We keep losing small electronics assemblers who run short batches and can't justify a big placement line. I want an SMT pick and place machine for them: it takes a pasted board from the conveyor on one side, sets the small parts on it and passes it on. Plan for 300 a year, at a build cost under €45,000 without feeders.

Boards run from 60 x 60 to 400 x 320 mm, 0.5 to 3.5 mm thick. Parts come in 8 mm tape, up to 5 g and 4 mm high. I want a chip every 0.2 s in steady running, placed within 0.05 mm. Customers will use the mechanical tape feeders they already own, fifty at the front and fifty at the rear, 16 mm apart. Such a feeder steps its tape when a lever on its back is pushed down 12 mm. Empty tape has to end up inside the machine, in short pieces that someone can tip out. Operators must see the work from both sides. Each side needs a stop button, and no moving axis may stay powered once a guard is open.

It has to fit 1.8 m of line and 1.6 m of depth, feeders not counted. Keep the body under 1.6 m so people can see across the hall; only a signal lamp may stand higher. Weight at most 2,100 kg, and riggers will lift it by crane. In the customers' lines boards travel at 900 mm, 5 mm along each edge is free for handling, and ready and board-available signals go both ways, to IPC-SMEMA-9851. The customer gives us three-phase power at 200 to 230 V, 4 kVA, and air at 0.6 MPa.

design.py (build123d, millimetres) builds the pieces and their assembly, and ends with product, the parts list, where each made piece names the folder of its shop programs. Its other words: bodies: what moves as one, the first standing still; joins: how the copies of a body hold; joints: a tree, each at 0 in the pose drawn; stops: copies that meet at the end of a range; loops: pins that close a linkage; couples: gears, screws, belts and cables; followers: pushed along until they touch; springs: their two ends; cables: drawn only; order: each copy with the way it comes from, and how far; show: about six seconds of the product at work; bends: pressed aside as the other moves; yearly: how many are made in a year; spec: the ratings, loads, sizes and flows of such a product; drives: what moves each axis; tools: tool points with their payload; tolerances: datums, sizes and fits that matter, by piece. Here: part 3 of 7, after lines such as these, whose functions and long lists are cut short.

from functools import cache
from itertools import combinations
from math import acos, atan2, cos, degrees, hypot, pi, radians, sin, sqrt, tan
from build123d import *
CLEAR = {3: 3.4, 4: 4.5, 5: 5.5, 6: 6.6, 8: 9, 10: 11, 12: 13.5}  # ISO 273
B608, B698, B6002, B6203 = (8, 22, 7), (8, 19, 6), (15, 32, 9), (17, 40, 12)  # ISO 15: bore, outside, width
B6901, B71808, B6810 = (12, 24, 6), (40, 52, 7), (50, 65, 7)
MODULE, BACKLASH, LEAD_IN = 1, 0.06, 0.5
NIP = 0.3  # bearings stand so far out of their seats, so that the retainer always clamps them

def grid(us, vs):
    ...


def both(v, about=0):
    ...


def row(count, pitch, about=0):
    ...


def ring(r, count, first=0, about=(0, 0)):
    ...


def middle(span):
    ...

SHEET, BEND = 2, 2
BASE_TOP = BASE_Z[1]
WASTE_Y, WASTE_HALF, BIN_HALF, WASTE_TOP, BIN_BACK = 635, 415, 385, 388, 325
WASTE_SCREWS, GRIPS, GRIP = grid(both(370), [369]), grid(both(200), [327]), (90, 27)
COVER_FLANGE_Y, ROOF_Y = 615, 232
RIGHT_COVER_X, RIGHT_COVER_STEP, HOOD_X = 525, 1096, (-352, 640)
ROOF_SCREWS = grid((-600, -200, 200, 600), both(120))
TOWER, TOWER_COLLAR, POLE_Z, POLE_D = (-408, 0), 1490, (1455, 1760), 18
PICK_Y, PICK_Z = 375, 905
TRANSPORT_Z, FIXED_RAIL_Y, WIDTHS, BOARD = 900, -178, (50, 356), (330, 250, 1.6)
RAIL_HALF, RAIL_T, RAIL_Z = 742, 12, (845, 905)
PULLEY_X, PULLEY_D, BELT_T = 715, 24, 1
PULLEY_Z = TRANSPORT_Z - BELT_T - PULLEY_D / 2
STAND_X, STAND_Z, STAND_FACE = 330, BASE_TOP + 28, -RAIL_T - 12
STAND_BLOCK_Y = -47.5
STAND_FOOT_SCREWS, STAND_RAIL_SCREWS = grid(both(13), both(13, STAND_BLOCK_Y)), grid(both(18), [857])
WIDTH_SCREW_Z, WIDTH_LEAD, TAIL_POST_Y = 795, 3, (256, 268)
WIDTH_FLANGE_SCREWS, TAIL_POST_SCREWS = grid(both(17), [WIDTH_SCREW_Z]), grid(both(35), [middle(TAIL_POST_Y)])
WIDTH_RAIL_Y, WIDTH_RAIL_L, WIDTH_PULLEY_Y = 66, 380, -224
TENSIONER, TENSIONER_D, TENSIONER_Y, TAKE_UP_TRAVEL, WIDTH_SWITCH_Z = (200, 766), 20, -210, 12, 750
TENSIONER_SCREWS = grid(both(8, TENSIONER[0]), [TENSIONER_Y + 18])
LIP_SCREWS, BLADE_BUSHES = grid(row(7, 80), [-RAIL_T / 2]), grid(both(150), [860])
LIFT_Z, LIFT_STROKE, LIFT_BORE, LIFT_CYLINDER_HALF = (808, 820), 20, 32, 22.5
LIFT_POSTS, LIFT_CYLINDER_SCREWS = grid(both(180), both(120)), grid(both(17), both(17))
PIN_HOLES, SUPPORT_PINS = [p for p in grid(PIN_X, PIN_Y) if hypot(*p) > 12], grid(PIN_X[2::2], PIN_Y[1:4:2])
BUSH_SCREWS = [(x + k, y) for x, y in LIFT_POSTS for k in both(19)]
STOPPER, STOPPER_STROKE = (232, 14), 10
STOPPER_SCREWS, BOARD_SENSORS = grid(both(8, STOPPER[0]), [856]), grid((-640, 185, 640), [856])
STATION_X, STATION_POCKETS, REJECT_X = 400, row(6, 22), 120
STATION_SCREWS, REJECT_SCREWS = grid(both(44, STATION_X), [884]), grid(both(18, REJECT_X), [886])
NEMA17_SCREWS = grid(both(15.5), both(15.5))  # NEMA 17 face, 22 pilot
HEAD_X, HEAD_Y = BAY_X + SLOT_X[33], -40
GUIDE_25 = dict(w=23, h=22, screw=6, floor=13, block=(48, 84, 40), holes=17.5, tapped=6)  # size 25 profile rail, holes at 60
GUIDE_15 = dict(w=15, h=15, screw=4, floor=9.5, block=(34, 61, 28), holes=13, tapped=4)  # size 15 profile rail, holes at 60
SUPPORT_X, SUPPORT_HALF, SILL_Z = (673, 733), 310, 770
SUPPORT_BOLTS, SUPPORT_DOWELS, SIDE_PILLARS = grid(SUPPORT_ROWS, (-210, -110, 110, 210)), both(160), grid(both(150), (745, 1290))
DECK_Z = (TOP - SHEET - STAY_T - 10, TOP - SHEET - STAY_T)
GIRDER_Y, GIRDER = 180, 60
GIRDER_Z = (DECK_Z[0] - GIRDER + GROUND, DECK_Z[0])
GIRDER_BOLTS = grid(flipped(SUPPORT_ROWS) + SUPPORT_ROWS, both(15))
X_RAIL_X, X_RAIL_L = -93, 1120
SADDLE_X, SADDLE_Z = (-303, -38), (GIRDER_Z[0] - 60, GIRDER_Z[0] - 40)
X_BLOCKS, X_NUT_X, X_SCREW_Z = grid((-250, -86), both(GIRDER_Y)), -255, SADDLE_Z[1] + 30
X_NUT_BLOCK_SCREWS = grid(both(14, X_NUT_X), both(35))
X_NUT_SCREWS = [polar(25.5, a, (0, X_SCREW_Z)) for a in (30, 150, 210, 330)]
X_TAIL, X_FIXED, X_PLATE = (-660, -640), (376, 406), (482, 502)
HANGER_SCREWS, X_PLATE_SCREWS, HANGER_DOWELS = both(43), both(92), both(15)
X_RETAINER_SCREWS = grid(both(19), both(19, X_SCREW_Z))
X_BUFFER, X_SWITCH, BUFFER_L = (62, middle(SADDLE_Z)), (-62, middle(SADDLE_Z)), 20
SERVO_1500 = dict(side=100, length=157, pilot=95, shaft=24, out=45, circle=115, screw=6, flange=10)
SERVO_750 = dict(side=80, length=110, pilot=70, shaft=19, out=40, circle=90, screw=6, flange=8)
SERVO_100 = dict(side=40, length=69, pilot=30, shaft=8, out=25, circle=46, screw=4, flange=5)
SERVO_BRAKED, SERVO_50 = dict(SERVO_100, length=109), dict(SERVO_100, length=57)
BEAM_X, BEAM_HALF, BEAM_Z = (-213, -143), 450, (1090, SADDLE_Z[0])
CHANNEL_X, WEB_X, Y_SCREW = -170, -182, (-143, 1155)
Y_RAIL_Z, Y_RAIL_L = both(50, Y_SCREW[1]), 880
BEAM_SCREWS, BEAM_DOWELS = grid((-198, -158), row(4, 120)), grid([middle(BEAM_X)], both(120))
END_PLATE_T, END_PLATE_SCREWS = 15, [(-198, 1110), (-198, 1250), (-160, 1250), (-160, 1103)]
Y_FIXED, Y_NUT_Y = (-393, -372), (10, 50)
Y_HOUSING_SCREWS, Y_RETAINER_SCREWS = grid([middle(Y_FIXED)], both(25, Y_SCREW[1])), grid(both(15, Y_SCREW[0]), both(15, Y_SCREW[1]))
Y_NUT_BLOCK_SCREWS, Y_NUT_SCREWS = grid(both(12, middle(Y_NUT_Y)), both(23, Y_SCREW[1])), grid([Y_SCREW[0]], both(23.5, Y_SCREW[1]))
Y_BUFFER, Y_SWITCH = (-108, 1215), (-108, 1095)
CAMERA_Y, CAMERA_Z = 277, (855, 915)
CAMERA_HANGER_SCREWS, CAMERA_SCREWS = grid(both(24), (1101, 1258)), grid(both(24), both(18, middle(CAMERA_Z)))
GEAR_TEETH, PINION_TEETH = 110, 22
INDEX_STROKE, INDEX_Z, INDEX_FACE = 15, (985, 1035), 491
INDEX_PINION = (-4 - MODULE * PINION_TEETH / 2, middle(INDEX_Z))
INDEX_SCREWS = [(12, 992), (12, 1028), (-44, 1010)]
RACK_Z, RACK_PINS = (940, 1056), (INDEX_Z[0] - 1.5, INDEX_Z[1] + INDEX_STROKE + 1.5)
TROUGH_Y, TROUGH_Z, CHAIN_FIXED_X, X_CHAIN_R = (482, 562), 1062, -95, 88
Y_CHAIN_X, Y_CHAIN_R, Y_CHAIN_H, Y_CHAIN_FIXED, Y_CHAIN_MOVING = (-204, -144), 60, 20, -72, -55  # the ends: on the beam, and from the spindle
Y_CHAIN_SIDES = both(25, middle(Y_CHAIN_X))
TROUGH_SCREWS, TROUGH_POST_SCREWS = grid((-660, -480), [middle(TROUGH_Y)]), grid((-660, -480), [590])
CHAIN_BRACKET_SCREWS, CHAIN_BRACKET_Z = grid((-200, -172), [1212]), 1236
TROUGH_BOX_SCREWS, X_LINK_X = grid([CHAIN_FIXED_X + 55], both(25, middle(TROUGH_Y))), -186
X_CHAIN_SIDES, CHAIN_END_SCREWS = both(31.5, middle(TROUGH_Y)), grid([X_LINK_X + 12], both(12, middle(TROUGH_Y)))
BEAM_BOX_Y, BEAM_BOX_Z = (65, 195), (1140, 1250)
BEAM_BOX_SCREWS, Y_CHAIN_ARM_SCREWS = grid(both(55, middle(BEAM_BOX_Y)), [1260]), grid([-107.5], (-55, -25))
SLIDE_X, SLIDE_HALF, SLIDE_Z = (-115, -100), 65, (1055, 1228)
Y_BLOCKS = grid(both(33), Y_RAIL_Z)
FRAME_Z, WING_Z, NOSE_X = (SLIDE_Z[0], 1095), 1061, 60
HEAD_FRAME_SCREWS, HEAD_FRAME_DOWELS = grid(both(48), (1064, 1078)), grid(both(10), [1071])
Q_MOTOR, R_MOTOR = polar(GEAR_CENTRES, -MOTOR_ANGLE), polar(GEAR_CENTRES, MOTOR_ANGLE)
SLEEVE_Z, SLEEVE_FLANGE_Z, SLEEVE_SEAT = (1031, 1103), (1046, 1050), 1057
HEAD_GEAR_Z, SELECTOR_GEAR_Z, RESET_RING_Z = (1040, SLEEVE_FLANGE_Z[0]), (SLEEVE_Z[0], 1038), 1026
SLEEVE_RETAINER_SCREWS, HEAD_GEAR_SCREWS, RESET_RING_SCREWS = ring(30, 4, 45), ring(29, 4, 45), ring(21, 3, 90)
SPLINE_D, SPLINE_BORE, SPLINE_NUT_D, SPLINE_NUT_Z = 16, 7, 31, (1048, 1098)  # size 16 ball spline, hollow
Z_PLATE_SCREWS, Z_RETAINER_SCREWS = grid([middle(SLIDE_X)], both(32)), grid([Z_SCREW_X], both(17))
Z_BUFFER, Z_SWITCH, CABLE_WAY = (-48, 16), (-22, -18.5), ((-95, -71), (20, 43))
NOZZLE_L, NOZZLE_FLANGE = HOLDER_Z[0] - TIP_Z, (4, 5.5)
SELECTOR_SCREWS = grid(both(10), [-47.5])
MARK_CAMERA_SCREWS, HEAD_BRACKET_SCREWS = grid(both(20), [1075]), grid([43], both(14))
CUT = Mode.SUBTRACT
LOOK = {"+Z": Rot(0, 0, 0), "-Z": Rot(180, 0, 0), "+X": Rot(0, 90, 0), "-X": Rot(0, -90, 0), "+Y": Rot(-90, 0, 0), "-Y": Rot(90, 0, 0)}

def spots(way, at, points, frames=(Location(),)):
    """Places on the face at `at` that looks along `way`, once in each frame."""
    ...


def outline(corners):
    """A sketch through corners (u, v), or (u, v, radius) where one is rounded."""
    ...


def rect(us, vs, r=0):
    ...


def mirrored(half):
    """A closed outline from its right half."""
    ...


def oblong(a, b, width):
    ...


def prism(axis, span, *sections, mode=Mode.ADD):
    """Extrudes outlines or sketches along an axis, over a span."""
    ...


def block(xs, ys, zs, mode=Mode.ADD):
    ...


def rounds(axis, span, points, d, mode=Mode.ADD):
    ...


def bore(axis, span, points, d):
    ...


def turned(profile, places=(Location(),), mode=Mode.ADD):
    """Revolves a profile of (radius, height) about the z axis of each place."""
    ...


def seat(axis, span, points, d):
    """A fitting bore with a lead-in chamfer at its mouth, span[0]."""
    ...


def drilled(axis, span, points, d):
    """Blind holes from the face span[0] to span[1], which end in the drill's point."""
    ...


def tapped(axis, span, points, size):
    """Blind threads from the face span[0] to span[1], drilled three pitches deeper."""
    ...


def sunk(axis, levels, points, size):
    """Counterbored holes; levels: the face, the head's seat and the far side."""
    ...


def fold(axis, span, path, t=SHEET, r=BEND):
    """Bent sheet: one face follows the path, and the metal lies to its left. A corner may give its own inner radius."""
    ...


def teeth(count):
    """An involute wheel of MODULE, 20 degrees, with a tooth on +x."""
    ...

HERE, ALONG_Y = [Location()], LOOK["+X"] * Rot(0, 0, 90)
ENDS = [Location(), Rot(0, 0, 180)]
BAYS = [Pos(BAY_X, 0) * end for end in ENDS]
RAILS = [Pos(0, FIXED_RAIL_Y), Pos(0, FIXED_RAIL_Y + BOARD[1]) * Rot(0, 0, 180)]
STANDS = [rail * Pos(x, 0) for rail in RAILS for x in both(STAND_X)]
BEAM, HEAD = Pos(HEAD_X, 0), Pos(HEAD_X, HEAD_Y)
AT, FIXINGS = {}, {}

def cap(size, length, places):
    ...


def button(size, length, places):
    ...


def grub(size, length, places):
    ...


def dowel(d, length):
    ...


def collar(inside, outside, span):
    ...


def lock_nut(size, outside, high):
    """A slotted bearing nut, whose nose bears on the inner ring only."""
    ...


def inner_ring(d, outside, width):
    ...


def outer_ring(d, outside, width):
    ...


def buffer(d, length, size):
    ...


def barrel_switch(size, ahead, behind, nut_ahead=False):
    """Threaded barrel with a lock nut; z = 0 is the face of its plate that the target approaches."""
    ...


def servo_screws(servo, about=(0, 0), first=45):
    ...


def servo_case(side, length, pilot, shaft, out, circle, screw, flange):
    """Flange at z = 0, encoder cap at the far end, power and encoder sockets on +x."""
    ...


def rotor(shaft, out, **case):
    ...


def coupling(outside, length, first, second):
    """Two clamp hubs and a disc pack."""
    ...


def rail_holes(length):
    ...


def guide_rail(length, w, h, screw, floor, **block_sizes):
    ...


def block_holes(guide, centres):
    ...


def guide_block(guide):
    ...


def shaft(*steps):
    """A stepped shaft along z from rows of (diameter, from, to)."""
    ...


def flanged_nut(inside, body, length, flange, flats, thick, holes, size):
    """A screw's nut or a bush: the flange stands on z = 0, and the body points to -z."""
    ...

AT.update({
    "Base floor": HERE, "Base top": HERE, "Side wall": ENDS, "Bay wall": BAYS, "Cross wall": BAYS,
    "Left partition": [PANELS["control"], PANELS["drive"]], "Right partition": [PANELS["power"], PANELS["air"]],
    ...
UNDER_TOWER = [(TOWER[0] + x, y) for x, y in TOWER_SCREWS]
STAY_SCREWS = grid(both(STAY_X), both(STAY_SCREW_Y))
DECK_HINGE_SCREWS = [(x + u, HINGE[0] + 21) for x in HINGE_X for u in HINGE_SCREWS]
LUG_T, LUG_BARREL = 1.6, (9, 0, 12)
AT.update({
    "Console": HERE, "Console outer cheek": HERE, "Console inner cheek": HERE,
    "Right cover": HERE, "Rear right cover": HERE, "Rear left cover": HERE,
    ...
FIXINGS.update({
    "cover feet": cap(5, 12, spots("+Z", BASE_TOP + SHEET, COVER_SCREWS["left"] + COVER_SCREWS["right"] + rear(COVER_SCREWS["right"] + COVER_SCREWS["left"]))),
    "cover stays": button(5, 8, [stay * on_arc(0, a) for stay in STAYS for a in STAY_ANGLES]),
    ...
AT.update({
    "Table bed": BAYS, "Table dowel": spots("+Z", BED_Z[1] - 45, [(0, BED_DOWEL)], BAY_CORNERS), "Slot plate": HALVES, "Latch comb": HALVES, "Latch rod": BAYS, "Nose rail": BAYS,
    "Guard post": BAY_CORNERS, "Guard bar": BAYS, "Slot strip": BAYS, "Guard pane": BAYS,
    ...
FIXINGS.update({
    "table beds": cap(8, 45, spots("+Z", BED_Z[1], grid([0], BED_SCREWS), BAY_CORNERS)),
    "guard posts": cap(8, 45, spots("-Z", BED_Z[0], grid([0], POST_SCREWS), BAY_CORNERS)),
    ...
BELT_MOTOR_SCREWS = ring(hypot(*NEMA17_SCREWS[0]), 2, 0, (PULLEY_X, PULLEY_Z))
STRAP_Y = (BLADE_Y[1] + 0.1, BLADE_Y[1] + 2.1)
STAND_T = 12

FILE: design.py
def make_lift_piston():
    with BuildPart() as piston:
        rounds("Z", (BASE_TOP + 12, BASE_TOP + 24), [(0, 0)], LIFT_BORE)
        rounds("Z", (BASE_TOP + 24, LIFT_Z[0]), [(0, 0)], 16)
        bore("Z", (LIFT_Z[0] - 13, LIFT_Z[0]), [(0, 0)], 6)
    return piston.part


def make_support_pin():
    high = RAIL_Z[1] - LIFT_STROKE - LIFT_Z[1]
    with BuildPart() as pin:
        turned([(0, -8), (1.5, -8), (2, -7.5), (2, -1.4), (1.5, -1.4), (1.5, 0), (6, 0), (6, 40), (4, 46), (4, high - 6), (1.5, high), (0, high)])
    return pin.part


def make_stopper_cylinder():
    with BuildPart() as body:
        block(both(13, STOPPER[0]), (0, 22), (842, 872))
        bore("Z", (846, 851 + STOPPER_STROKE), [STOPPER], 10.05)
        bore("Z", (846, 872), [STOPPER], 6.05)
        bore("Y", (0, 22), STOPPER_SCREWS, CLEAR[4])
    return body.part


def make_stopper_pin():
    return shaft((10, 846, 851), (6, 851, TRANSPORT_Z - 5))


def make_board_sensor():
    with BuildPart() as sensor:
        block(both(9), (0, 14), (-10, 12))
        bore("Y", (0, 14), [(0, 0)], CLEAR[4])
        bore("Z", (11.5, 12), grid(both(4), [10]), 4)
    return sensor.part


STATION_Y, STATION_HALF = (-RAIL_T - 30, -RAIL_T), STATION_POCKETS[-1] + 13
PARK_Y, ENTRY_Y = both(3, middle(STATION_Y))
PARK_Z = PICK_Z - 1.5  # of a parked nozzle's tip; the head reaches 0.9 lower
STATION_TOP, STRIPPER_T = PARK_Z + NOZZLE_FLANGE[1] + 0.3, 1
STRIPPER_SCREWS = grid(both(STATION_HALF - 4.5, STATION_X), [middle(STATION_Y)])


def station_slots(width):
    return [oblong((STATION_X + x, PARK_Y), (STATION_X + x, ENTRY_Y), width) for x in STATION_POCKETS]


def make_nozzle_station():
    """Spare nozzles hang by their flanges in one row, so far apart that the idle nozzles come down between them."""
    with BuildPart() as station:
        block(both(STATION_HALF, STATION_X), STATION_Y, (TRANSPORT_Z - 25, STATION_TOP))
        prism("Z", (PARK_Z + NOZZLE_FLANGE[0], STATION_TOP), *station_slots(7.6), mode=CUT)
        prism("Z", (PARK_Z - 1, STATION_TOP), *station_slots(4), mode=CUT)
        tapped("Z", (STATION_TOP, STATION_TOP - 8), STRIPPER_SCREWS, 3)
        bore("Y", STATION_Y, STATION_SCREWS, CLEAR[4])
    return station.part


def make_stripper_plate():
    """The head lowers a nozzle through a keyhole, slides its flange under the slot, and rises without it."""
    span = (STATION_TOP, STATION_TOP + STRIPPER_T)
    with BuildPart() as plate:
        prism("Z", span, rect(both(STATION_HALF, STATION_X), STATION_Y, 2))
        prism("Z", span, *station_slots(4.8), mode=CUT)
        bore("Z", span, [(STATION_X + x, ENTRY_Y) for x in STATION_POCKETS], 7.6)
        bore("Z", span, STRIPPER_SCREWS, CLEAR[3])
    return plate.part


def make_reject_box():
    floor, front, xs = 858, -RAIL_T - 40, both(35, REJECT_X)
    with BuildPart() as box:
        fold("X", (xs[0] + 2, xs[1] - 2), [(front, floor + 18), (front, floor), (-RAIL_T, floor), (-RAIL_T, floor + 38)], 1, 1)
        fold("Y", (front + 2, -RAIL_T - 2), [(xs[0], floor + 18), (xs[0], floor), (xs[1], floor), (xs[1], floor + 18)], 1, 1)
        bore("Y", (-RAIL_T - 1, -RAIL_T), REJECT_SCREWS, CLEAR[4])
    return box.part


BOARD_X = STOPPER[0] - 3 - BOARD[0] / 2 - 300


def make_work_board():
    with BuildPart() as board:
        prism("Z", (0, BOARD[2]), rect(both(BOARD[0] / 2), both(BOARD[1] / 2 - 0.2), 3))
    return board.part


BELT_DRIVES = spots("+Y", -RAIL_T, [(PULLEY_X, PULLEY_Z)], RAILS)
BELT_PULLEYS, IDLERS = (spots("+Y", 0, [(x, PULLEY_Z)], RAILS) for x in both(PULLEY_X)[::-1])
WIDTH_AXES = spots("+Y", 0, grid(both(STAND_X), [WIDTH_SCREW_Z]))
WIDTH_MOTOR = spots("-Y", TAIL_POST_Y[1], [(-STAND_X, WIDTH_SCREW_Z)])
WIDTH_FLANGES = spots("-Y", STAND_FACE, [(0, WIDTH_SCREW_Z)], STANDS)
WIDTH_GUIDES = [Pos(x, WIDTH_RAIL_Y, BASE_TOP) * Rot(0, 0, 90) for x in both(STAND_X)]
TAIL_POSTS, TENSION_AXIS = [Pos(x, 0) for x in both(STAND_X)], spots("+Y", WIDTH_PULLEY_Y, [TENSIONER])
AT.update({
    "Conveyor rail": RAILS, "Rail lip": RAILS, "Clamp blade": RAILS, "Blade strap": [rail * Pos(x, 0) for rail in RAILS for x, _ in BLADE_BUSHES], "Blade bush": spots("+Y", 0, BLADE_BUSHES, RAILS),
    "Belt pulley": BELT_PULLEYS, "Idler wheel": IDLERS, "Idler stud": IDLERS, "Conveyor belt": RAILS,
    "Stepper": [p * Rot(0, 0, 225) for p in BELT_DRIVES] + WIDTH_MOTOR, "Stepper rotor": BELT_DRIVES + WIDTH_MOTOR,
    "Conveyor stand": STANDS, "Stand riser": STANDS[:2], "Tail post": TAIL_POSTS,
    "Width rail": WIDTH_GUIDES, "Width block": [stand * Pos(0, STAND_BLOCK_Y, BASE_TOP) * Rot(0, 0, 90) for stand in STANDS[:1:-1]],
    "Driven width screw": WIDTH_AXES[:1], "Second width screw": WIDTH_AXES[1:], "Width nut": WIDTH_FLANGES[:1:-1],
    "Width bearing": WIDTH_FLANGES[:2], "Width bearing ring": WIDTH_FLANGES[:2],
    "Width pulley": [p * Pos(0, 0, WIDTH_PULLEY_Y) for p in WIDTH_AXES], "Width belt": HERE,
    "Tension wheel": TENSION_AXIS, "Tension stud": TENSION_AXIS, "Tension bracket": HERE,
    "Width coupling": [WIDTH_AXES[0] * Pos(0, 0, 231)], "Width switch": spots("-Y", TAIL_POST_Y[0], [(STAND_X, WIDTH_SWITCH_Z)]),
    "Tail bearing inner": [WIDTH_AXES[1] * Pos(0, 0, TAIL_POST_Y[0] + 1)], "Tail bearing outer": [WIDTH_AXES[1] * Pos(0, 0, TAIL_POST_Y[0] + 1)],
    "Lift plate": HERE, "Lift post": spots("+Z", 0, LIFT_POSTS), "Lift bush": spots("-Z", BASE_TOP + 6, LIFT_POSTS),
    "Lift cylinder": HERE, "Lift piston": HERE, "Support pin": spots("+Z", LIFT_Z[1], SUPPORT_PINS),
    "Stopper cylinder": RAILS[:1], "Stopper pin": [RAILS[0] * Pos(*STOPPER)],
    "Board sensor": [RAILS[0] * Pos(x, 0, z) for x, z in BOARD_SENSORS],
    "Nozzle station": RAILS[:1], "Stripper plate": RAILS[:1], "Reject box": RAILS[:1],
    "Work board": [Pos(BOARD_X, FIXED_RAIL_Y + BOARD[1] / 2, TRANSPORT_Z)],
})
FIXINGS.update({
    "rail lips": button(3, 8, spots("+Z", RAIL_Z[1] + 2, LIP_SCREWS, RAILS)),
    "clamp blades": button(4, 16, spots("+Y", STRAP_Y[1], BLADE_BUSHES, RAILS)),
    "belt motors": cap(3, 12, spots("+Y", -4, BELT_MOTOR_SCREWS, RAILS)),
    "belt pulleys": grub(3, 5, spots("+X", 7, [(0, 9)], BELT_PULLEYS)),
    "rails on stands": cap(5, 20, spots("-Y", STAND_FACE, STAND_RAIL_SCREWS, STANDS)),
    "front stands": cap(4, 50, spots("+Z", STAND_Z + STAND_T, STAND_FOOT_SCREWS, STANDS[:2])),
    "rear stands": cap(4, 16, spots("+Z", STAND_Z + STAND_T, STAND_FOOT_SCREWS, STANDS[2:])),
    "width rails": cap(4, 20, spots("+Z", GUIDE_15["floor"], rail_holes(WIDTH_RAIL_L), WIDTH_GUIDES)),
    "width flanges": cap(4, 16, spots("-Y", STAND_FACE - 5, WIDTH_FLANGE_SCREWS, STANDS)),
    "tail posts": cap(5, 25, spots("+Z", BASE_TOP + 14, TAIL_POST_SCREWS, TAIL_POSTS)),
    "tension bracket": cap(5, 20, spots("+Z", BASE_TOP + 3, TENSIONER_SCREWS)),
    "width motor": cap(3, 16, spots("+Z", 12, NEMA17_SCREWS, WIDTH_MOTOR)),
    "lift bushes": cap(4, 16, spots("+Z", BASE_TOP + 6, BUSH_SCREWS)),
    "lift cylinder": cap(5, 75, spots("+Z", BASE_TOP + 62, LIFT_CYLINDER_SCREWS)),
    "lift plate": cap(6, 16, spots("+Z", LIFT_Z[1] - 6.5, LIFT_POSTS + [(0, 0)])),
    "stopper": cap(4, 30, spots("+Y", 22, STOPPER_SCREWS, RAILS[:1])),
    "board sensors": cap(4, 25, spots("+Y", 14, BOARD_SENSORS, RAILS[:1])),
    "nozzle station": cap(4, 40, spots("-Y", STATION_Y[0], STATION_SCREWS, RAILS[:1])),
    "stripper plate": button(3, 8, spots("+Z", STATION_TOP + STRIPPER_T, STRIPPER_SCREWS, RAILS[:1])),
    "reject box": button(4, 8, spots("-Y", -RAIL_T - 1, REJECT_SCREWS, RAILS[:1])),
})

# ---------------------------------------------------------------- gantry and X drive

X_AXIS = [(0, X_SCREW_Z)]
DECK_HANGERS = grid((middle(X_TAIL), middle(X_FIXED)), HANGER_SCREWS) + grid([middle(X_PLATE)], X_PLATE_SCREWS)
DECK_DOWELS = grid([middle(span) for span in (X_TAIL, X_FIXED, X_PLATE)], HANGER_DOWELS)


def make_gantry_support():
    """60 thick, on two rows of bolts: the pair gives 0.01 under the X drive's rated thrust."""
    with BuildPart() as frame:
        prism("X", SUPPORT_X, mirrored([(SUPPORT_HALF, BASE_TOP), (SUPPORT_HALF, 980, 40), (215, GIRDER_Z[0])]))
        prism("X", SUPPORT_X, rect(both(SUPPORT_HALF - 60), (SILL_Z, 960), 15), rect(both(140), (1020, 1220), 30), mode=CUT)
        bore("Z", (BASE_TOP, SILL_Z), SUPPORT_BOLTS, CLEAR[12])
        bore("Z", (BASE_TOP, SILL_Z), grid([middle(SUPPORT_X)], SUPPORT_DOWELS), 10)
        tapped("Z", (GIRDER_Z[0], GIRDER_Z[0] - 23), [(x, y + v) for y in both(GIRDER_Y) for x, v in GIRDER_BOLTS if x > 0], 10)
        tapped("X", (SUPPORT_X[1], SUPPORT_X[1] - 10), SIDE_PILLARS, 5)
        tapped("X", (SUPPORT_X[0], SUPPORT_X[0] + 11), [(-X_BUFFER[0], X_BUFFER[1])], 6)
        bore("X", (SUPPORT_X[0], SUPPORT_X[0] + 22), [(-X_SWITCH[0], X_SWITCH[1])], 8)
        bore("X", SUPPORT_X, [(-X_SWITCH[0], X_SWITCH[1])], 7)  # way for the switch's cable
    return frame.part


def make_support_dowel():
    return dowel(10, 70)


def make_girder():
    with BuildPart() as bar:
        block(both(SUPPORT_X[1]), both(GIRDER / 2), GIRDER_Z)
        bore("Z", GIRDER_Z, GIRDER_BOLTS, CLEAR[10])
        tapped("Z", (GIRDER_Z[0], GIRDER_Z[0] + 14), [(X_RAIL_X + x, y) for x, y in rail_holes(X_RAIL_L)], 6)
    return bar.part


def make_bridge_deck():
    hinges = [(middle(HOOD_X) + x, side * y) for x, y in DECK_HINGE_SCREWS for side in (1, -1)]
    with BuildPart() as deck:
        prism("Z", DECK_Z, rect(both(SUPPORT_X[1] + 10), both(ROOF_Y - 2), 5))
        prism("Z", DECK_Z, *[rect(both(26, x), both(26, y), 11) for x, y in grid(both(middle(SUPPORT_X)), both(GIRDER_Y))], mode=CUT)
        bore("Z", DECK_Z, [TOWER], 24)
        bore("Z", DECK_Z, DECK_HANGERS, 8)
        bore("Z", DECK_Z, DECK_DOWELS, 6)
        bore("Z", DECK_Z, ROOF_SCREWS + STAY_SCREWS, 5)
        bore("Z", DECK_Z, hinges + UNDER_TOWER, 4)
    return deck.part


def make_hanger_dowel():
    return dowel(6, 20)


def make_x_rail():
    return guide_rail(X_RAIL_L, **GUIDE_25)


def make_x_block():
    return guide_block(GUIDE_25)


EAR_Z = DECK_Z[0] - 20


def hanger(span, half, foot, screws):
    """A block that hangs from the deck by two ears; two dowels set it in line with the rails."""
    ear = screws[1] + 12
    prism("X", span, mirrored([(half, foot, 6), (half, EAR_Z, 5), (ear, EAR_Z), (ear, DECK_Z[0])]))
    bore("Z", (EAR_Z, DECK_Z[0]), grid([middle(span)], screws), CLEAR[8])
    drilled("Z", (DECK_Z[0], DECK_Z[0] - 12), grid([middle(span)], HANGER_DOWELS), 6.02)


X_CLAMP = X_FIXED[1] + NIP
X_SEAT = X_CLAMP - 2 * B6203[2]


def make_x_bearing_housing():
    with BuildPart() as housing:
        hanger(X_FIXED, 28, X_SCREW_Z - 28, HANGER_SCREWS)
        seat("X", (X_FIXED[1], X_SEAT), X_AXIS, B6203[1])
        bore("X", X_FIXED, X_AXIS, 34)
        tapped("X", (X_FIXED[1], X_FIXED[1] - 10), X_RETAINER_SCREWS, 4)
    return housing.part


def make_x_tail_housing():
    with BuildPart() as housing:
        hanger(X_TAIL, 28, X_SCREW_Z - 28, HANGER_SCREWS)
        seat("X", (X_TAIL[0], X_TAIL[1] - 4), X_AXIS, B6203[1])
        bore("X", X_TAIL, X_AXIS, 34)
    return housing.part


def make_x_motor_plate():
    with BuildPart() as plate:
        hanger(X_PLATE, 76, X_SCREW_Z - 55, X_PLATE_SCREWS)
        seat("X", X_PLATE[::-1], X_AXIS, SERVO_1500["pilot"])
        bore("X", X_PLATE, servo_screws(SERVO_1500, X_AXIS[0]) + [X_BUFFER], 6)
        bore("X", X_PLATE, [X_SWITCH], 8)
    return plate.part


def retainer(half, inside, screws, size):
    with BuildPart() as plate:
        prism("Z", (0, 3), rect(both(half), both(half), 4))
        bore("Z", (0, 3), [(0, 0)], inside)
        bore("Z", (0, 3), grid(both(screws), both(screws)), CLEAR[size])
    return plate.part


def make_x_retainer():
    return retainer(26, 34, X_RETAINER_SCREWS[-1][0], 4)


def make_x_ball_screw():
    tail = X_TAIL[1] - 4
    return shaft((17, X_TAIL[0] + 2, tail), (23, tail, tail + 6), (25, tail + 6, X_SEAT - 10), (23, X_SEAT - 10, X_SEAT), (17, X_SEAT, X_FIXED[1] + 16), (15, X_FIXED[1] + 16, 449))


def make_x_ball_nut():
    return flanged_nut(25.05, 39.98, 52, 62, 44, 12, [(y, z - X_SCREW_Z) for y, z in X_NUT_SCREWS], 5)


X_NUT_SPAN = both(25, X_NUT_X)


def make_x_nut_block():
    with BuildPart() as part:
        prism("X", X_NUT_SPAN, mirrored([(45, SADDLE_Z[1]), (45, X_SCREW_Z + 26, 8)]))
        seat("X", X_NUT_SPAN[::-1], X_AXIS, 40)
        tapped("X", (X_NUT_SPAN[1], X_NUT_SPAN[1] - 14), X_NUT_SCREWS, 5)
        tapped("Z", (SADDLE_Z[1], SADDLE_Z[1] + 17), X_NUT_BLOCK_SCREWS, 8)
    return part.part


def make_x_thrust_inner():
    return inner_ring(*B6203)


def make_x_thrust_outer():
    return outer_ring(*B6203)


def make_x_lock_nut():
    return lock_nut(17, 28, 12)


def make_x_coupling():
    return coupling(55, 52, 15, SERVO_1500["shaft"])


def make_x_motor():
    return servo_case(**SERVO_1500)


def make_x_rotor():
    return rotor(**SERVO_1500)


def make_x_buffer():
    return buffer(25, BUFFER_L, 6)


def make_x_switch():
    """Trips 30 before the buffer is met; the drive brakes the beam from there, and the buffer takes the last of its speed. It lies behind the buffer's full squeeze."""
    return barrel_switch(8, 4, 12, nut_ahead=True)


def make_width_switch():
    """Sees the rear stand at the widest setting, from which the stepper counts."""
    return barrel_switch(8, 4, 12, nut_ahead=True)


def make_saddle():
    with BuildPart() as plate:
        prism("Z", SADDLE_Z, rect(SADDLE_X, both(GIRDER_Y + 32), 12))
        prism("Z", SADDLE_Z, *[rect(xs, ys, 12) for xs in ((-288, -225), (-130, -53)) for ys in ((70, 140), (-140, -70))], mode=CUT)
        bore("Z", SADDLE_Z, block_holes(GUIDE_25, X_BLOCKS), CLEAR[6])
        bore("Z", SADDLE_Z, X_NUT_BLOCK_SCREWS, CLEAR[8])
        sunk("Z", (SADDLE_Z[1], SADDLE_Z[1] - 9, SADDLE_Z[0]), BEAM_SCREWS, 8)
        bore("Z", SADDLE_Z, BEAM_DOWELS, 6)
    return plate.part


def make_beam_dowel():
    return dowel(6, 30)


def make_cable_trough():
    with BuildPart() as trough:
        fold("X", (-690, CHAIN_FIXED_X + 70), [(TROUGH_Y[0], TROUGH_Z + 30), (TROUGH_Y[0], TROUGH_Z), (TROUGH_Y[1], TROUGH_Z), (TROUGH_Y[1], TROUGH_Z + 30)])
        bore("Z", (TROUGH_Z, TROUGH_Z + SHEET), TROUGH_SCREWS + TROUGH_BOX_SCREWS, CLEAR[5])
    return trough.part


TROUGH_BOX_X = (CHAIN_FIXED_X + 40, CHAIN_FIXED_X + 110)


def make_trough_box():
    """The fixed cables end below the trough, and those of the drag chain begin in it."""
    ys, end = (TROUGH_Y[0] + 5, TROUGH_Y[1] - 5), CHAIN_FIXED_X + 71
    with BuildPart() as box:
        block(TROUGH_BOX_X, ys, (TROUGH_Z + SHEET, TROUGH_Z + 36))
        block((end, TROUGH_BOX_X[1]), (INDEX_FACE + 3, ys[1]), (TROUGH_Z - 26, TROUGH_Z + SHEET))
        bore("Z", (TROUGH_Z + SHEET, TROUGH_Z + 12), TROUGH_BOX_SCREWS, 5)
    return box.part


def make_trough_post():
    web = TROUGH_Y[1] + 6
    with BuildPart() as post:
        fold("X", (-690, -450), [(TROUGH_Y[0] + 10, TROUGH_Z - 3), (web, TROUGH_Z - 3), (web, BASE_TOP), (web + 38, BASE_TOP)], 3, 3)
        bore("Z", (TROUGH_Z - 3, TROUGH_Z), TROUGH_SCREWS, CLEAR[5])
        bore("Z", (BASE_TOP, BASE_TOP + 3), TROUGH_POST_SCREWS, CLEAR[6])
    return post.part


# ---------------------------------------------------------------- beam, Y drive, part cameras and feeder index

DRAFT, RIB, RIM, BEAM_BAYS = 2, 12, 23, 6
CHANNEL_HALF = 35
BEAM_POCKETS = row(BEAM_BAYS, (2 * BEAM_HALF - 2 * RIM + RIB) / BEAM_BAYS)


def beam_pockets():
    """Triangular pockets in the back, which leave a lattice of ribs."""
    half, low, high, skew = (BEAM_POCKETS[1] - BEAM_POCKETS[0] - RIB) / 2, BEAM_Z[0] + RIM, BEAM_Z[1] - RIM - 6, RIB / sqrt(2)
    for k, y in enumerate(BEAM_POCKETS):
        s = 1 if k % 2 else -1
        for corners in ([(y - s * (half - skew), low), (y + s * half, low), (y + s * half, high - skew)], [(y + s * (half - skew), high), (y - s * half, high), (y - s * half, low + skew)]):
            with BuildPart(mode=Mode.PRIVATE) as pocket:
                extrude(Plane.YZ.offset(WEB_X) * outline([(*c, 7) for c in corners][::s]).face(), amount=40, dir=(-1, 0, 0), taper=-DRAFT)
                fillet(pocket.faces().sort_by(Axis.X)[-1].edges(), 4)
            add(pocket.part, mode=CUT)


def make_beam():
    ends = both(BEAM_HALF)
    with BuildPart() as beam:
        block(BEAM_X, ends, BEAM_Z)
        beam_pockets()
        block((CHANNEL_X, BEAM_X[1]), ends, both(CHANNEL_HALF, Y_SCREW[1]), CUT)
        tapped("X", (BEAM_X[1], BEAM_X[1] - 12), [(y, z) for z in Y_RAIL_Z for y, _ in rail_holes(Y_RAIL_L)], 4)
        bore("X", (WEB_X, CHANNEL_X), Y_HOUSING_SCREWS, 5)
        tapped("Z", (BEAM_Z[1], BEAM_Z[1] - 16), BEAM_SCREWS, 8)
        drilled("Z", (BEAM_Z[1], BEAM_Z[1] - 12), BEAM_DOWELS, 6.02)
        tapped("Z", (BEAM_Z[0], BEAM_Z[0] + 11), grid(Y_CHAIN_SIDES, [Y_CHAIN_FIXED]), 4)
        for y in ends:
            tapped("Y", (y, y - 14 * y / BEAM_HALF), END_PLATE_SCREWS, 6)
        tapped("X", (BEAM_X[0], BEAM_X[0] + 15), [(y + u, z) for y in both(CAMERA_Y) for u, z in CAMERA_HANGER_SCREWS], 6)
        tapped("X", (BEAM_X[0], BEAM_X[0] + 10), BEAM_BOX_SCREWS, 4)
    return beam.part


FRONT_END, REAR_END = (-BEAM_HALF - END_PLATE_T, -BEAM_HALF), (BEAM_HALF, BEAM_HALF + END_PLATE_T)


def end_plate(span):
    """Closes the beam, and reaches down and across to carry the feeder index."""
    prism("Y", span, [(BEAM_X[0], BEAM_Z[1] - 1), (BEAM_X[0], BEAM_Z[0], 20), (-70, INDEX_Z[0] - 2, 20), (20, INDEX_Z[0] - 2, 6), (20, INDEX_Z[1] + 2, 6), (-95, 1080, 20), (-95, 1228, 20), (-140, BEAM_Z[1] - 1)])
    bore("Y", span, END_PLATE_SCREWS, CLEAR[6])
    bore("Y", span, INDEX_SCREWS, 4)
    bore("Y", span, [Y_BUFFER], 4)
    bore("Y", span, [Y_SWITCH], 8)


def make_front_end_plate():
    with BuildPart() as plate:
        end_plate(FRONT_END)
        seat("Y", FRONT_END, [Y_SCREW], SERVO_750["pilot"])
        bore("Y", FRONT_END, servo_screws(SERVO_750, Y_SCREW), 6)
    return plate.part


def make_rear_end_plate():
    with BuildPart() as plate:
        end_plate(REAR_END)
        seat("Y", (REAR_END[1], REAR_END[0] + 3), [Y_SCREW], B6002[1])
        bore("Y", REAR_END, [Y_SCREW], 28)
        bore("Y", REAR_END, CHAIN_BRACKET_SCREWS, 5)
    return plate.part


def make_chain_bracket():
    with BuildPart() as bracket:
        fold("X", (BEAM_X[0], -159), [(REAR_END[1], 1200), (REAR_END[1], CHAIN_BRACKET_Z), (TROUGH_Y[1] - 2, CHAIN_BRACKET_Z)][::-1], 3, 3)
        bore("Y", (REAR_END[1], REAR_END[1] + 3), CHAIN_BRACKET_SCREWS, CLEAR[5])
        bore("Z", (CHAIN_BRACKET_Z - 3, CHAIN_BRACKET_Z), CHAIN_END_SCREWS, CLEAR[4])
    return bracket.part


def make_chain_end():
    xs, floor = (X_LINK_X, X_LINK_X + 24), (CHAIN_BRACKET_Z, CHAIN_BRACKET_Z + 3)
    with BuildPart() as end:
        block(xs, X_CHAIN_SIDES, floor)
        for y in X_CHAIN_SIDES:
            block(xs, both(6, y), (floor[0], floor[0] + 31))
        bore("Z", floor, CHAIN_END_SCREWS, CLEAR[4])
    return end.part


def make_y_rail():
    return guide_rail(Y_RAIL_L, **GUIDE_15)


Y_CLAMP = Y_FIXED[0] - NIP
Y_SEAT = Y_CLAMP + 2 * B6002[2]


def make_y_bearing_housing():
    face = Y_SCREW[0] + 22
    with BuildPart() as housing:
        block((CHANNEL_X, face), Y_FIXED, both(32, Y_SCREW[1]))
        seat("Y", (Y_FIXED[0], Y_SEAT), [Y_SCREW], B6002[1])
        bore("Y", Y_FIXED, [Y_SCREW], 28)
        tapped("Y", (Y_FIXED[0], Y_FIXED[0] + 8), Y_RETAINER_SCREWS, 3)
        sunk("X", (face, CHANNEL_X + 39, CHANNEL_X), Y_HOUSING_SCREWS, 5)
    return housing.part


def make_y_retainer():
    return retainer(20, 28, Y_RETAINER_SCREWS[-1][0] - Y_SCREW[0], 3)


def make_y_ball_screw():
    tail = BEAM_HALF + 3
    return shaft((12, -424, Y_FIXED[0] - 12), (15, Y_FIXED[0] - 12, Y_SEAT), (20, Y_SEAT, tail), (15, tail, tail + 11))


def make_y_ball_nut():
    return flanged_nut(20.05, 35.98, 40, 58, 40, 10, grid(both(23.5), [0]), 5)


def make_y_nut_block():
    with BuildPart() as part:
        block((Y_SCREW[0] - 23, SLIDE_X[0]), Y_NUT_Y, both(30, Y_SCREW[1]))
        seat("Y", Y_NUT_Y[::-1], [Y_SCREW], 36)
        tapped("Y", (Y_NUT_Y[1], Y_NUT_Y[1] - 12), Y_NUT_SCREWS, 5)
        tapped("X", (SLIDE_X[0], SLIDE_X[0] - 12), Y_NUT_BLOCK_SCREWS, 5)
    return part.part


def make_y_thrust_inner():
    return inner_ring(*B6002)


def make_y_thrust_outer():
    return outer_ring(*B6002)


def make_y_lock_nut():
    return lock_nut(15, 25, 9)

def make_y_coupling():
    return coupling(40, 37, SERVO_750["shaft"], 12)


def make_y_motor():
    return servo_case(**SERVO_750)


def make_y_rotor():
    return rotor(**SERVO_750)


def make_small_buffer():
    return buffer(10, 10, 4)


def make_y_buffer():
    return buffer(20, 10, 4)


def make_y_switch():
    """Trips 3 beyond the pick line and 17 before the buffer is met, in which the drive takes nearly all of the head's speed."""
    return barrel_switch(8, 1, END_PLATE_T)


HANGER_X = (BEAM_X[0] - 30, BEAM_X[0])


def make_camera_hanger():
    """Screwed to both rims of the beam; the camera moves 0.01 while the beam accelerates."""
    with BuildPart() as plate:
        block(HANGER_X, both(35), (CAMERA_Z[0], BEAM_Z[1] - 1))
        bore("X", HANGER_X, CAMERA_HANGER_SCREWS + CAMERA_SCREWS, CLEAR[6])
        bore("X", HANGER_X, [(0, middle(CAMERA_Z))], 18)  # way for the camera's plug
    return plate.part


def make_part_camera():
    """Line camera, prism and ring light in one case; its window looks up at the nozzles."""
    with BuildPart() as case:
        prism("Y", both(35), [(BEAM_X[0], CAMERA_Z[0]), (10, CAMERA_Z[0]), (42, 885), (42, CAMERA_Z[1]), (BEAM_X[0], CAMERA_Z[1])])
        turned([(0, -12), (26, -12), (32, 0), (0, 0)], [Pos(0, 0, CAMERA_Z[1])], CUT)
        bore("X", (BEAM_X[0], BEAM_X[0] + 15), CAMERA_SCREWS, 6)
    return case.part


INDEX_DEPTH = INDEX_FACE - REAR_END[1]


def index_housing(at_rear):
    span = (-INDEX_FACE, FRONT_END[0])
    with BuildPart() as housing:
        block((-51, 19), span, INDEX_Z)
        block(both(5.04), (span[1] - 10.08, span[1]), INDEX_Z, CUT)
        seat("Y", span, [INDEX_PINION], SERVO_50["pilot"])
        bore("Y", span, INDEX_SCREWS, CLEAR[4])
        tapped("Y", (span[0], span[0] + 9), servo_screws(SERVO_50, INDEX_PINION), 4)
        if at_rear:
            mirror(about=Plane.XZ, mode=Mode.REPLACE)
    return housing.part


def make_front_index_housing():
    return index_housing(False)


def make_rear_index_housing():
    return index_housing(True)


RACK_Y = REAR_END[1] + 5.04
RACK_GAPS = [INDEX_PINION[1] + pi * MODULE * k for k in range(-4, 10)]


def make_index_rack():
    half = lambda depth: (pi * MODULE / 2 + BACKLASH) / 2 - depth * tan(radians(20))
    gap = lambda z: [(-4 + depth, z + side * half(depth)) for depth, side in ((-MODULE, -1), (1.25 * MODULE, -1), (1.25 * MODULE, 1), (-MODULE, 1))]
    with BuildPart() as rack:
        block(both(5), both(5), RACK_Z)
        prism("Y", both(5), *[gap(z) for z in RACK_GAPS], mode=CUT)
        bore("Y", both(5), grid([0], RACK_PINS), 3)
    return rack.part


def make_rack_pin():
    return dowel(3, 14)


PINION_W, PINION_H, PINION_SCREW_Z = 8, 15.5, 12


def make_pinion():
    with BuildPart() as pinion:
        prism("Z", (0, PINION_W), teeth(PINION_TEETH))
        rounds("Z", (PINION_W, PINION_H), [(0, 0)], 16)
        bore("Z", (0, PINION_H), [(0, 0)], SERVO_50["shaft"])
        bore("X", (0, 8), [(0, PINION_SCREW_Z)], 3)
    return pinion.part


def make_split_pinion():
    """A spring turns its halves against each other, so that they bear on both flanks of the head gear's teeth."""
    turn, half = degrees((BACKLASH - 0.01) / (MODULE * PINION_TEETH / 2)), PINION_W / 2
    with BuildPart() as pinion:
        prism("Z", (0, half - 0.1), Rot(0, 0, -turn) * teeth(PINION_TEETH))
        prism("Z", (half + 0.1, PINION_W), Rot(0, 0, turn) * teeth(PINION_TEETH))
        rounds("Z", (0, PINION_H), [(0, 0)], 16)
        bore("Z", (0, PINION_H), [(0, 0)], SERVO_100["shaft"])
        bore("X", (0, 8), [(0, PINION_SCREW_Z)], 3)
    return pinion.part


def make_servo_50():
    return servo_case(**SERVO_50)


def make_small_rotor():
    return rotor(**SERVO_50)


def make_beam_box():
    """Here the X loop's cables meet those of the beam and of the Y loop."""
    with BuildPart() as box:
        block((BEAM_X[0] - 3, BEAM_X[0]), BEAM_BOX_Y, (BEAM_BOX_Z[0], BEAM_BOX_Z[1] + 18))
        prism("X", (BEAM_X[0] - 60, BEAM_X[0] - 3), rect(BEAM_BOX_Y, BEAM_BOX_Z, 5))
        bore("X", (BEAM_X[0] - 3, BEAM_X[0]), BEAM_BOX_SCREWS, CLEAR[4])
    return box.part


X_SPINDLE = Pos(0, 0, X_SCREW_Z) * LOOK["+X"]
Y_SPINDLE = BEAM * Pos(Y_SCREW[0], 0, Y_SCREW[1]) * LOOK["+Y"]
X_GUIDES = [Pos(X_RAIL_X, y, GIRDER_Z[0]) * LOOK["-Z"] for y in both(GIRDER_Y)]
Y_GUIDES = [BEAM * Pos(BEAM_X[1], 0, z) * ALONG_Y for z in Y_RAIL_Z]
X_MOTOR = X_SPINDLE * Pos(0, 0, X_PLATE[1]) * LOOK["-Z"] * Rot(0, 0, -90)
Y_MOTOR = Y_SPINDLE * Pos(0, 0, FRONT_END[0]) * Rot(0, 0, 180)
X_THRUST = [X_SPINDLE * Pos(0, 0, X_SEAT + k * B6203[2]) for k in (0, 1)]
Y_THRUST = [Y_SPINDLE * Pos(0, 0, Y_CLAMP + k * B6002[2]) for k in (1, 0)]
X_TAIL_BEARING, Y_TAIL_BEARING = [X_SPINDLE * Pos(0, 0, X_TAIL[0] + 4)], [Y_SPINDLE * Pos(0, 0, BEAM_HALF + 3)]
INDEX_MOTORS = spots("+Y", -INDEX_FACE, [INDEX_PINION], [BEAM]) + spots("-Y", INDEX_FACE, [INDEX_PINION], [BEAM])
INDEX_ROTORS = [p * Rot(0, 0, 180) for p in INDEX_MOTORS]
INDEX_PINIONS = [p * Pos(0, 0, INDEX_DEPTH - 1) * LOOK["-Z"] for p in INDEX_ROTORS]
CAMERAS = [BEAM * Pos(0, y) for y in both(CAMERA_Y)]
AT.update({
    "Gantry support": ENDS, "Support dowel": spots("+Z", SILL_Z - 70, grid([middle(SUPPORT_X)], SUPPORT_DOWELS), ENDS),
    "Girder": [Pos(0, y) for y in both(GIRDER_Y)], "Bridge deck": HERE, "Hanger dowel": spots("+Z", DECK_Z[1] - 20, DECK_DOWELS),
    "X rail": X_GUIDES, "X block": spots("-Z", GIRDER_Z[0], X_BLOCKS, [BEAM]),
    "X bearing housing": HERE, "X tail housing": HERE, "X motor plate": HERE, "X retainer": [X_SPINDLE * Pos(0, 0, X_CLAMP)],
    "X ball screw": [X_SPINDLE], "X ball nut": [BEAM * X_SPINDLE * Pos(0, 0, X_NUT_SPAN[1]) * Rot(0, 0, 90)], "X nut block": [BEAM],
    "X thrust inner": X_THRUST, "X thrust outer": X_THRUST, "X tail inner": X_TAIL_BEARING, "X tail outer": X_TAIL_BEARING,
    "X lock nut": [X_SPINDLE * Pos(0, 0, X_CLAMP)], "X coupling": [X_SPINDLE * Pos(0, 0, 427)], "X motor": [X_MOTOR], "X rotor": [X_MOTOR],
    "X buffer": spots("+X", -SUPPORT_X[0], [X_BUFFER]) + spots("-X", X_PLATE[0], [X_BUFFER]),
    "X switch": spots("+X", -SUPPORT_X[0], [X_SWITCH]) + spots("-X", X_PLATE[0], [X_SWITCH]),
    "Saddle": [BEAM], "Beam dowel": spots("+Z", SADDLE_Z[1] - 30, BEAM_DOWELS, [BEAM]), "Cable trough": HERE, "Trough box": HERE, "Trough post": HERE,
    "Beam": [BEAM], "Front end plate": [BEAM], "Rear end plate": [BEAM], "Chain bracket": [BEAM], "Chain end": [BEAM], "Beam box": [BEAM],
    "Y rail": Y_GUIDES, "Y block": [HEAD * Pos(BEAM_X[1], y, z) * ALONG_Y for y, z in Y_BLOCKS],
    "Y bearing housing": [BEAM], "Y retainer": [Y_SPINDLE * Pos(0, 0, Y_CLAMP - 3)],
    "Y ball screw": [Y_SPINDLE], "Y ball nut": [Y_SPINDLE * Pos(0, 0, HEAD_Y + Y_NUT_Y[1]) * Rot(0, 0, 90)], "Y nut block": [HEAD],
    "Y thrust inner": Y_THRUST, "Y thrust outer": Y_THRUST, "Y tail inner": Y_TAIL_BEARING, "Y tail outer": Y_TAIL_BEARING,
    "Y lock nut": [Y_SPINDLE * Pos(0, 0, Y_CLAMP) * LOOK["-Z"]], "Y coupling": [Y_SPINDLE * Pos(0, 0, -443)], "Y motor": [Y_MOTOR], "Y rotor": [Y_MOTOR],
    "Y buffer": spots("+Y", -BEAM_HALF, [Y_BUFFER], [BEAM]) + spots("-Y", BEAM_HALF, [Y_BUFFER], [BEAM]), "Small buffer": spots("+Z", FRAME_Z[1], [Z_BUFFER], [HEAD]),
    "Y switch": spots("+Y", -BEAM_HALF, [Y_SWITCH], [BEAM]) + spots("-Y", BEAM_HALF, [Y_SWITCH], [BEAM]),
    "Camera hanger": CAMERAS, "Part camera": CAMERAS, "Front index housing": [BEAM], "Rear index housing": [BEAM],
    "Index rack": [BEAM * Pos(0, y) for y in both(RACK_Y)],
    "Rack pin": spots("-Y", 5 - RACK_Y, grid([0], RACK_PINS), [BEAM]) + spots("+Y", RACK_Y - 5, grid([0], RACK_PINS), [BEAM]),
    "Nut M4": spots("+Y", 2 * SHEET - WASTE_Y, WASTE_SCREWS, BAYS) + spots("-Z", CHAIN_BRACKET_Z - 3, CHAIN_END_SCREWS, [BEAM]),
    "Nut M5": spots("-Z", TROUGH_Z - 3, TROUGH_SCREWS) + [stud * Pos(0, 0, 1 + LUG_T) for stud in AT["Weld stud"]] + spots("+Y", TENSIONER_Y + 3, [TENSIONER]),
    "Index motor": INDEX_MOTORS, "Index rotor": INDEX_ROTORS,
})
FIXINGS.update({
    "gantry supports": cap(12, 70, spots("+Z", SILL_Z, SUPPORT_BOLTS, ENDS)),
    "girders": cap(10, 80, spots("+Z", GIRDER_Z[1], GIRDER_BOLTS, AT["Girder"])),
    "x rails": cap(6, 25, spots("+Z", GUIDE_25["floor"], rail_holes(X_RAIL_L), X_GUIDES)),
    "x hangers": cap(8, 30, spots("-Z", EAR_Z, DECK_HANGERS)),
    "x retainer": cap(4, 12, spots("+X", X_CLAMP + 3, X_RETAINER_SCREWS)),
    "x motor": cap(6, 25, spots("-Z", -SERVO_1500["flange"], servo_screws(SERVO_1500), [X_MOTOR])),
    "x nut": cap(5, 25, spots("+X", X_NUT_SPAN[1] + 12, X_NUT_SCREWS, [BEAM])),
    "x nut block": cap(8, 35, spots("-Z", SADDLE_Z[0], X_NUT_BLOCK_SCREWS, [BEAM])),
    "x blocks": cap(6, 28, spots("-Z", SADDLE_Z[0], block_holes(GUIDE_25, X_BLOCKS), [BEAM])),
    "trough": button(5, 10, spots("+Z", TROUGH_Z + SHEET, TROUGH_SCREWS)),
    "trough box": button(5, 10, spots("-Z", TROUGH_Z, TROUGH_BOX_SCREWS)),
    "trough post": cap(6, 16, spots("+Z", BASE_TOP + 3, TROUGH_POST_SCREWS)),
    "beam": cap(8, 25, spots("+Z", SADDLE_Z[1] - 9, BEAM_SCREWS, [BEAM])),
    "y rails": cap(4, 20, spots("+Z", GUIDE_15["floor"], rail_holes(Y_RAIL_L), Y_GUIDES)),
    "end plates": cap(6, 25, spots("-Y", FRONT_END[0], END_PLATE_SCREWS, [BEAM]) + spots("+Y", REAR_END[1], END_PLATE_SCREWS, [BEAM])),
    "chain bracket": cap(5, 12, spots("+Y", REAR_END[1] + 3, CHAIN_BRACKET_SCREWS, [BEAM])),
    "chain end": button(4, 10, spots("+Z", CHAIN_BRACKET_Z + 3, CHAIN_END_SCREWS, [BEAM])),
    "beam box": cap(4, 12, spots("-X", BEAM_X[0] - 3, BEAM_BOX_SCREWS, [BEAM])),
    "y housing": cap(5, 50, spots("+X", CHANNEL_X + 39, Y_HOUSING_SCREWS, [BEAM])),
    "y retainer": cap(3, 10, spots("-Y", Y_CLAMP - 3, Y_RETAINER_SCREWS, [BEAM])),
    "y motor": cap(6, 20, spots("-Z", -SERVO_750["flange"], servo_screws(SERVO_750), [Y_MOTOR])),
    "y nut": cap(5, 20, spots("+Y", Y_NUT_Y[1] + 10, Y_NUT_SCREWS, [HEAD])),
    "camera hangers": cap(6, 40, spots("-X", HANGER_X[0], CAMERA_HANGER_SCREWS, CAMERAS)),
    "part cameras": cap(6, 40, spots("-X", HANGER_X[0], CAMERA_SCREWS, CAMERAS)),
    "index housings": cap(4, 40, spots("-Y", -INDEX_FACE, INDEX_SCREWS, [BEAM]) + spots("+Y", INDEX_FACE, INDEX_SCREWS, [BEAM])),
    "index motors": cap(4, 12, [p for way, y in zip(("-Y", "+Y"), both(INDEX_FACE + SERVO_50["flange"])) for p in spots(way, y, servo_screws(SERVO_50, INDEX_PINION), [BEAM])]),
})

# ---------------------------------------------------------------- head: slide, Z drive, sleeve, gears and revolver

CENTRE = [(0, 0)]
SLIDE_SEAT = SLIDE_X[0] + 7.5


def make_head_slide():
    with BuildPart() as plate:
        block(SLIDE_X, both(SLIDE_HALF), SLIDE_Z)
        sunk("X", (SLIDE_X[1], SLIDE_SEAT, SLIDE_X[0]), block_holes(GUIDE_15, Y_BLOCKS), 4)
        sunk("X", (SLIDE_X[1], SLIDE_X[0] + 9, SLIDE_X[0]), Y_NUT_BLOCK_SCREWS, 5)
        bore("X", SLIDE_X, HEAD_FRAME_SCREWS, CLEAR[6])
        bore("X", SLIDE_X, HEAD_FRAME_DOWELS, 5)
        tapped("Z", (SLIDE_Z[1], SLIDE_Z[1] - 12), Z_PLATE_SCREWS, 5)
        tapped("Z", (SLIDE_Z[0], SLIDE_Z[0] + 10), Y_CHAIN_ARM_SCREWS, 4)
    return plate.part


def make_head_dowel():
    return dowel(5, 24)


ARM_Z, ARM_T = BEAM_Z[0] - Y_CHAIN_H - 2 * Y_CHAIN_R, 3


def make_y_chain_arm():
    ys = (Y_CHAIN_MOVING - 12, Y_CHAIN_ARM_SCREWS[1][1] + 12)
    with BuildPart() as arm:
        fold("Y", ys, [(SLIDE_X[1], SLIDE_Z[0]), (-128, SLIDE_Z[0]), (-128, ARM_Z), (Y_CHAIN_X[0] - 3, ARM_Z)], ARM_T, ARM_T)
        bore("Z", (SLIDE_Z[0] - ARM_T, SLIDE_Z[0]), Y_CHAIN_ARM_SCREWS, CLEAR[4])
        bore("Z", (ARM_Z - ARM_T, ARM_Z), grid(Y_CHAIN_SIDES, [Y_CHAIN_MOVING]), CLEAR[4])
    return arm.part


def make_y_chain_end():
    with BuildPart() as end:
        block(Y_CHAIN_X, both(12), (0, Y_CHAIN_H))
        block((Y_CHAIN_X[0] + 10, Y_CHAIN_X[1] - 10), both(12), (3, Y_CHAIN_H), CUT)
        bore("Z", (0, Y_CHAIN_H), grid(Y_CHAIN_SIDES, [0]), CLEAR[4])
    return end.part


MOTOR_SEATS = ((Q_MOTOR, 135), (R_MOTOR, 45))


def make_head_frame():
    plan = [(SLIDE_X[1], 60), (-70, 72, 8), (-20, 72, 8), (-20, 34, 8), (10, 34, 20), (NOSE_X, 27)]
    with BuildPart() as frame:
        prism("Z", FRAME_Z, [(c[0], -c[1], *c[2:]) for c in plan] + plan[::-1])
        prism("Z", (WING_Z, FRAME_Z[1]), *[[(-70, s * 90), (-70, s * 24, 8), (-18, s * 24, 8), (-18, s * 90)] for s in (-1, 1)], mode=CUT)
        prism("Z", FRAME_Z, rect(*CABLE_WAY, 7.5), mode=CUT)
        seat("Z", (FRAME_Z[1], SLEEVE_SEAT), CENTRE, B71808[1])
        bore("Z", FRAME_Z, CENTRE, B71808[1] - 3)
        for centre, first in MOTOR_SEATS:
            seat("Z", (WING_Z, FRAME_Z[0]), [centre], SERVO_100["pilot"])
            bore("Z", (FRAME_Z[0], WING_Z), servo_screws(SERVO_100, centre, first), 4)
        tapped("Z", (FRAME_Z[1], FRAME_Z[1] - 8), SLEEVE_RETAINER_SCREWS, 3)
        tapped("Z", (FRAME_Z[1], FRAME_Z[1] - 10), HEAD_BRACKET_SCREWS + [Z_BUFFER], 4)
        tapped("X", (SLIDE_X[1], SLIDE_X[1] + 17), HEAD_FRAME_SCREWS, 6)
        drilled("X", (SLIDE_X[1], SLIDE_X[1] + 12), HEAD_FRAME_DOWELS, 5.02)
        tapped("X", (NOSE_X, NOSE_X - 10), MARK_CAMERA_SCREWS, 4)
    return frame.part


def make_sleeve():
    """The ball spline's nut is bonded in its bore, and a set screw stands in the nut's keyway."""
    (low, top), r, inside = SLEEVE_Z, B71808[0] / 2, SPLINE_NUT_D / 2
    with BuildPart() as sleeve:
        turned([(inside + LEAD_IN, low), (24.5, low), (25, low + 0.5), (25, SLEEVE_FLANGE_Z[0]), (32.5, SLEEVE_FLANGE_Z[0]), (32.5, SLEEVE_FLANGE_Z[1]), (r + 1.8, SLEEVE_FLANGE_Z[1]),
                (r + 1.8, SLEEVE_SEAT), (r, SLEEVE_SEAT), (r, top - 1), (r - 1, top), (9, top), (9, SPLINE_NUT_Z[1]), (inside, SPLINE_NUT_Z[1]), (inside, low + LEAD_IN)])
        bore("X", (0, r), [(0, middle(SPLINE_NUT_Z))], 4)
        bore("Z", SLEEVE_FLANGE_Z, HEAD_GEAR_SCREWS, CLEAR[3])
        tapped("Z", (low, low + 8), RESET_RING_SCREWS, 3)
    return sleeve.part


SLEEVE_CLAMP = FRAME_Z[1] + NIP
SPACER_Z = (SLEEVE_SEAT + B71808[2], SLEEVE_CLAMP - B71808[2])  # both spacers are ground together to one length, so that the bearings keep their preload


def make_inner_spacer():
    return collar(B71808[0] + 0.05, B71808[0] + 3.6, SPACER_Z)


def make_outer_spacer():
    return collar(B71808[1] - 3.6, B71808[1] - 0.1, SPACER_Z)


def make_sleeve_retainer():
    with BuildPart() as plate:
        rounds("Z", (0, 2), CENTRE, 68)
        bore("Z", (0, 2), CENTRE, B71808[1] - 3)
        bore("Z", (0, 2), SLEEVE_RETAINER_SCREWS, CLEAR[3])
    return plate.part


def make_sleeve_bearing_inner():
    return inner_ring(*B71808)


def make_sleeve_bearing_outer():
    return outer_ring(*B71808)


def make_sleeve_nut():
    return lock_nut(B71808[0], 48, 7)


def make_head_gear():
    span = (SELECTOR_GEAR_Z[1], HEAD_GEAR_Z[1])
    with BuildPart() as gear:
        prism("Z", HEAD_GEAR_Z, teeth(GEAR_TEETH))
        rounds("Z", span, CENTRE, 54)
        seat("Z", span[::-1], CENTRE, 50.04)
        bore("Z", HEAD_GEAR_Z, HEAD_GEAR_SCREWS, 3)
        bore("Z", HEAD_GEAR_Z, ring(42, 8), 14)
    return gear.part


def make_selector_gear():
    lip = SELECTOR_GEAR_Z[1] + 1.5
    with BuildPart() as gear:
        prism("Z", SELECTOR_GEAR_Z, teeth(GEAR_TEETH))
        rounds("Z", (SELECTOR_GEAR_Z[1], lip), CENTRE, 74)
        seat("Z", SELECTOR_GEAR_Z, CENTRE, B6810[1] + 0.04)  # the thin ring is bonded in with retaining compound
        bore("Z", (SELECTOR_GEAR_Z[1], lip), CENTRE, 62)
        bore("Z", SELECTOR_GEAR_Z, SELECTOR_SCREWS, 3)
    return gear.part


def make_selector_bearing_inner():
    return inner_ring(*B6810)


def make_selector_bearing_outer():
    return outer_ring(*B6810)


def make_reset_ring():
    """Clamps the selector's bearing, and levels raised spools on the upstroke; 2 above the travelling height it resets them."""
    z, top = RESET_RING_Z, SLEEVE_Z[0]
    with BuildPart() as part:
        turned([(17, z), (42.5, z), (42.5, z + 3), (27, z + 3), (27, top), (17, top)])
        sunk("Z", (z, z + 3, top), RESET_RING_SCREWS, 3)
    return part.part
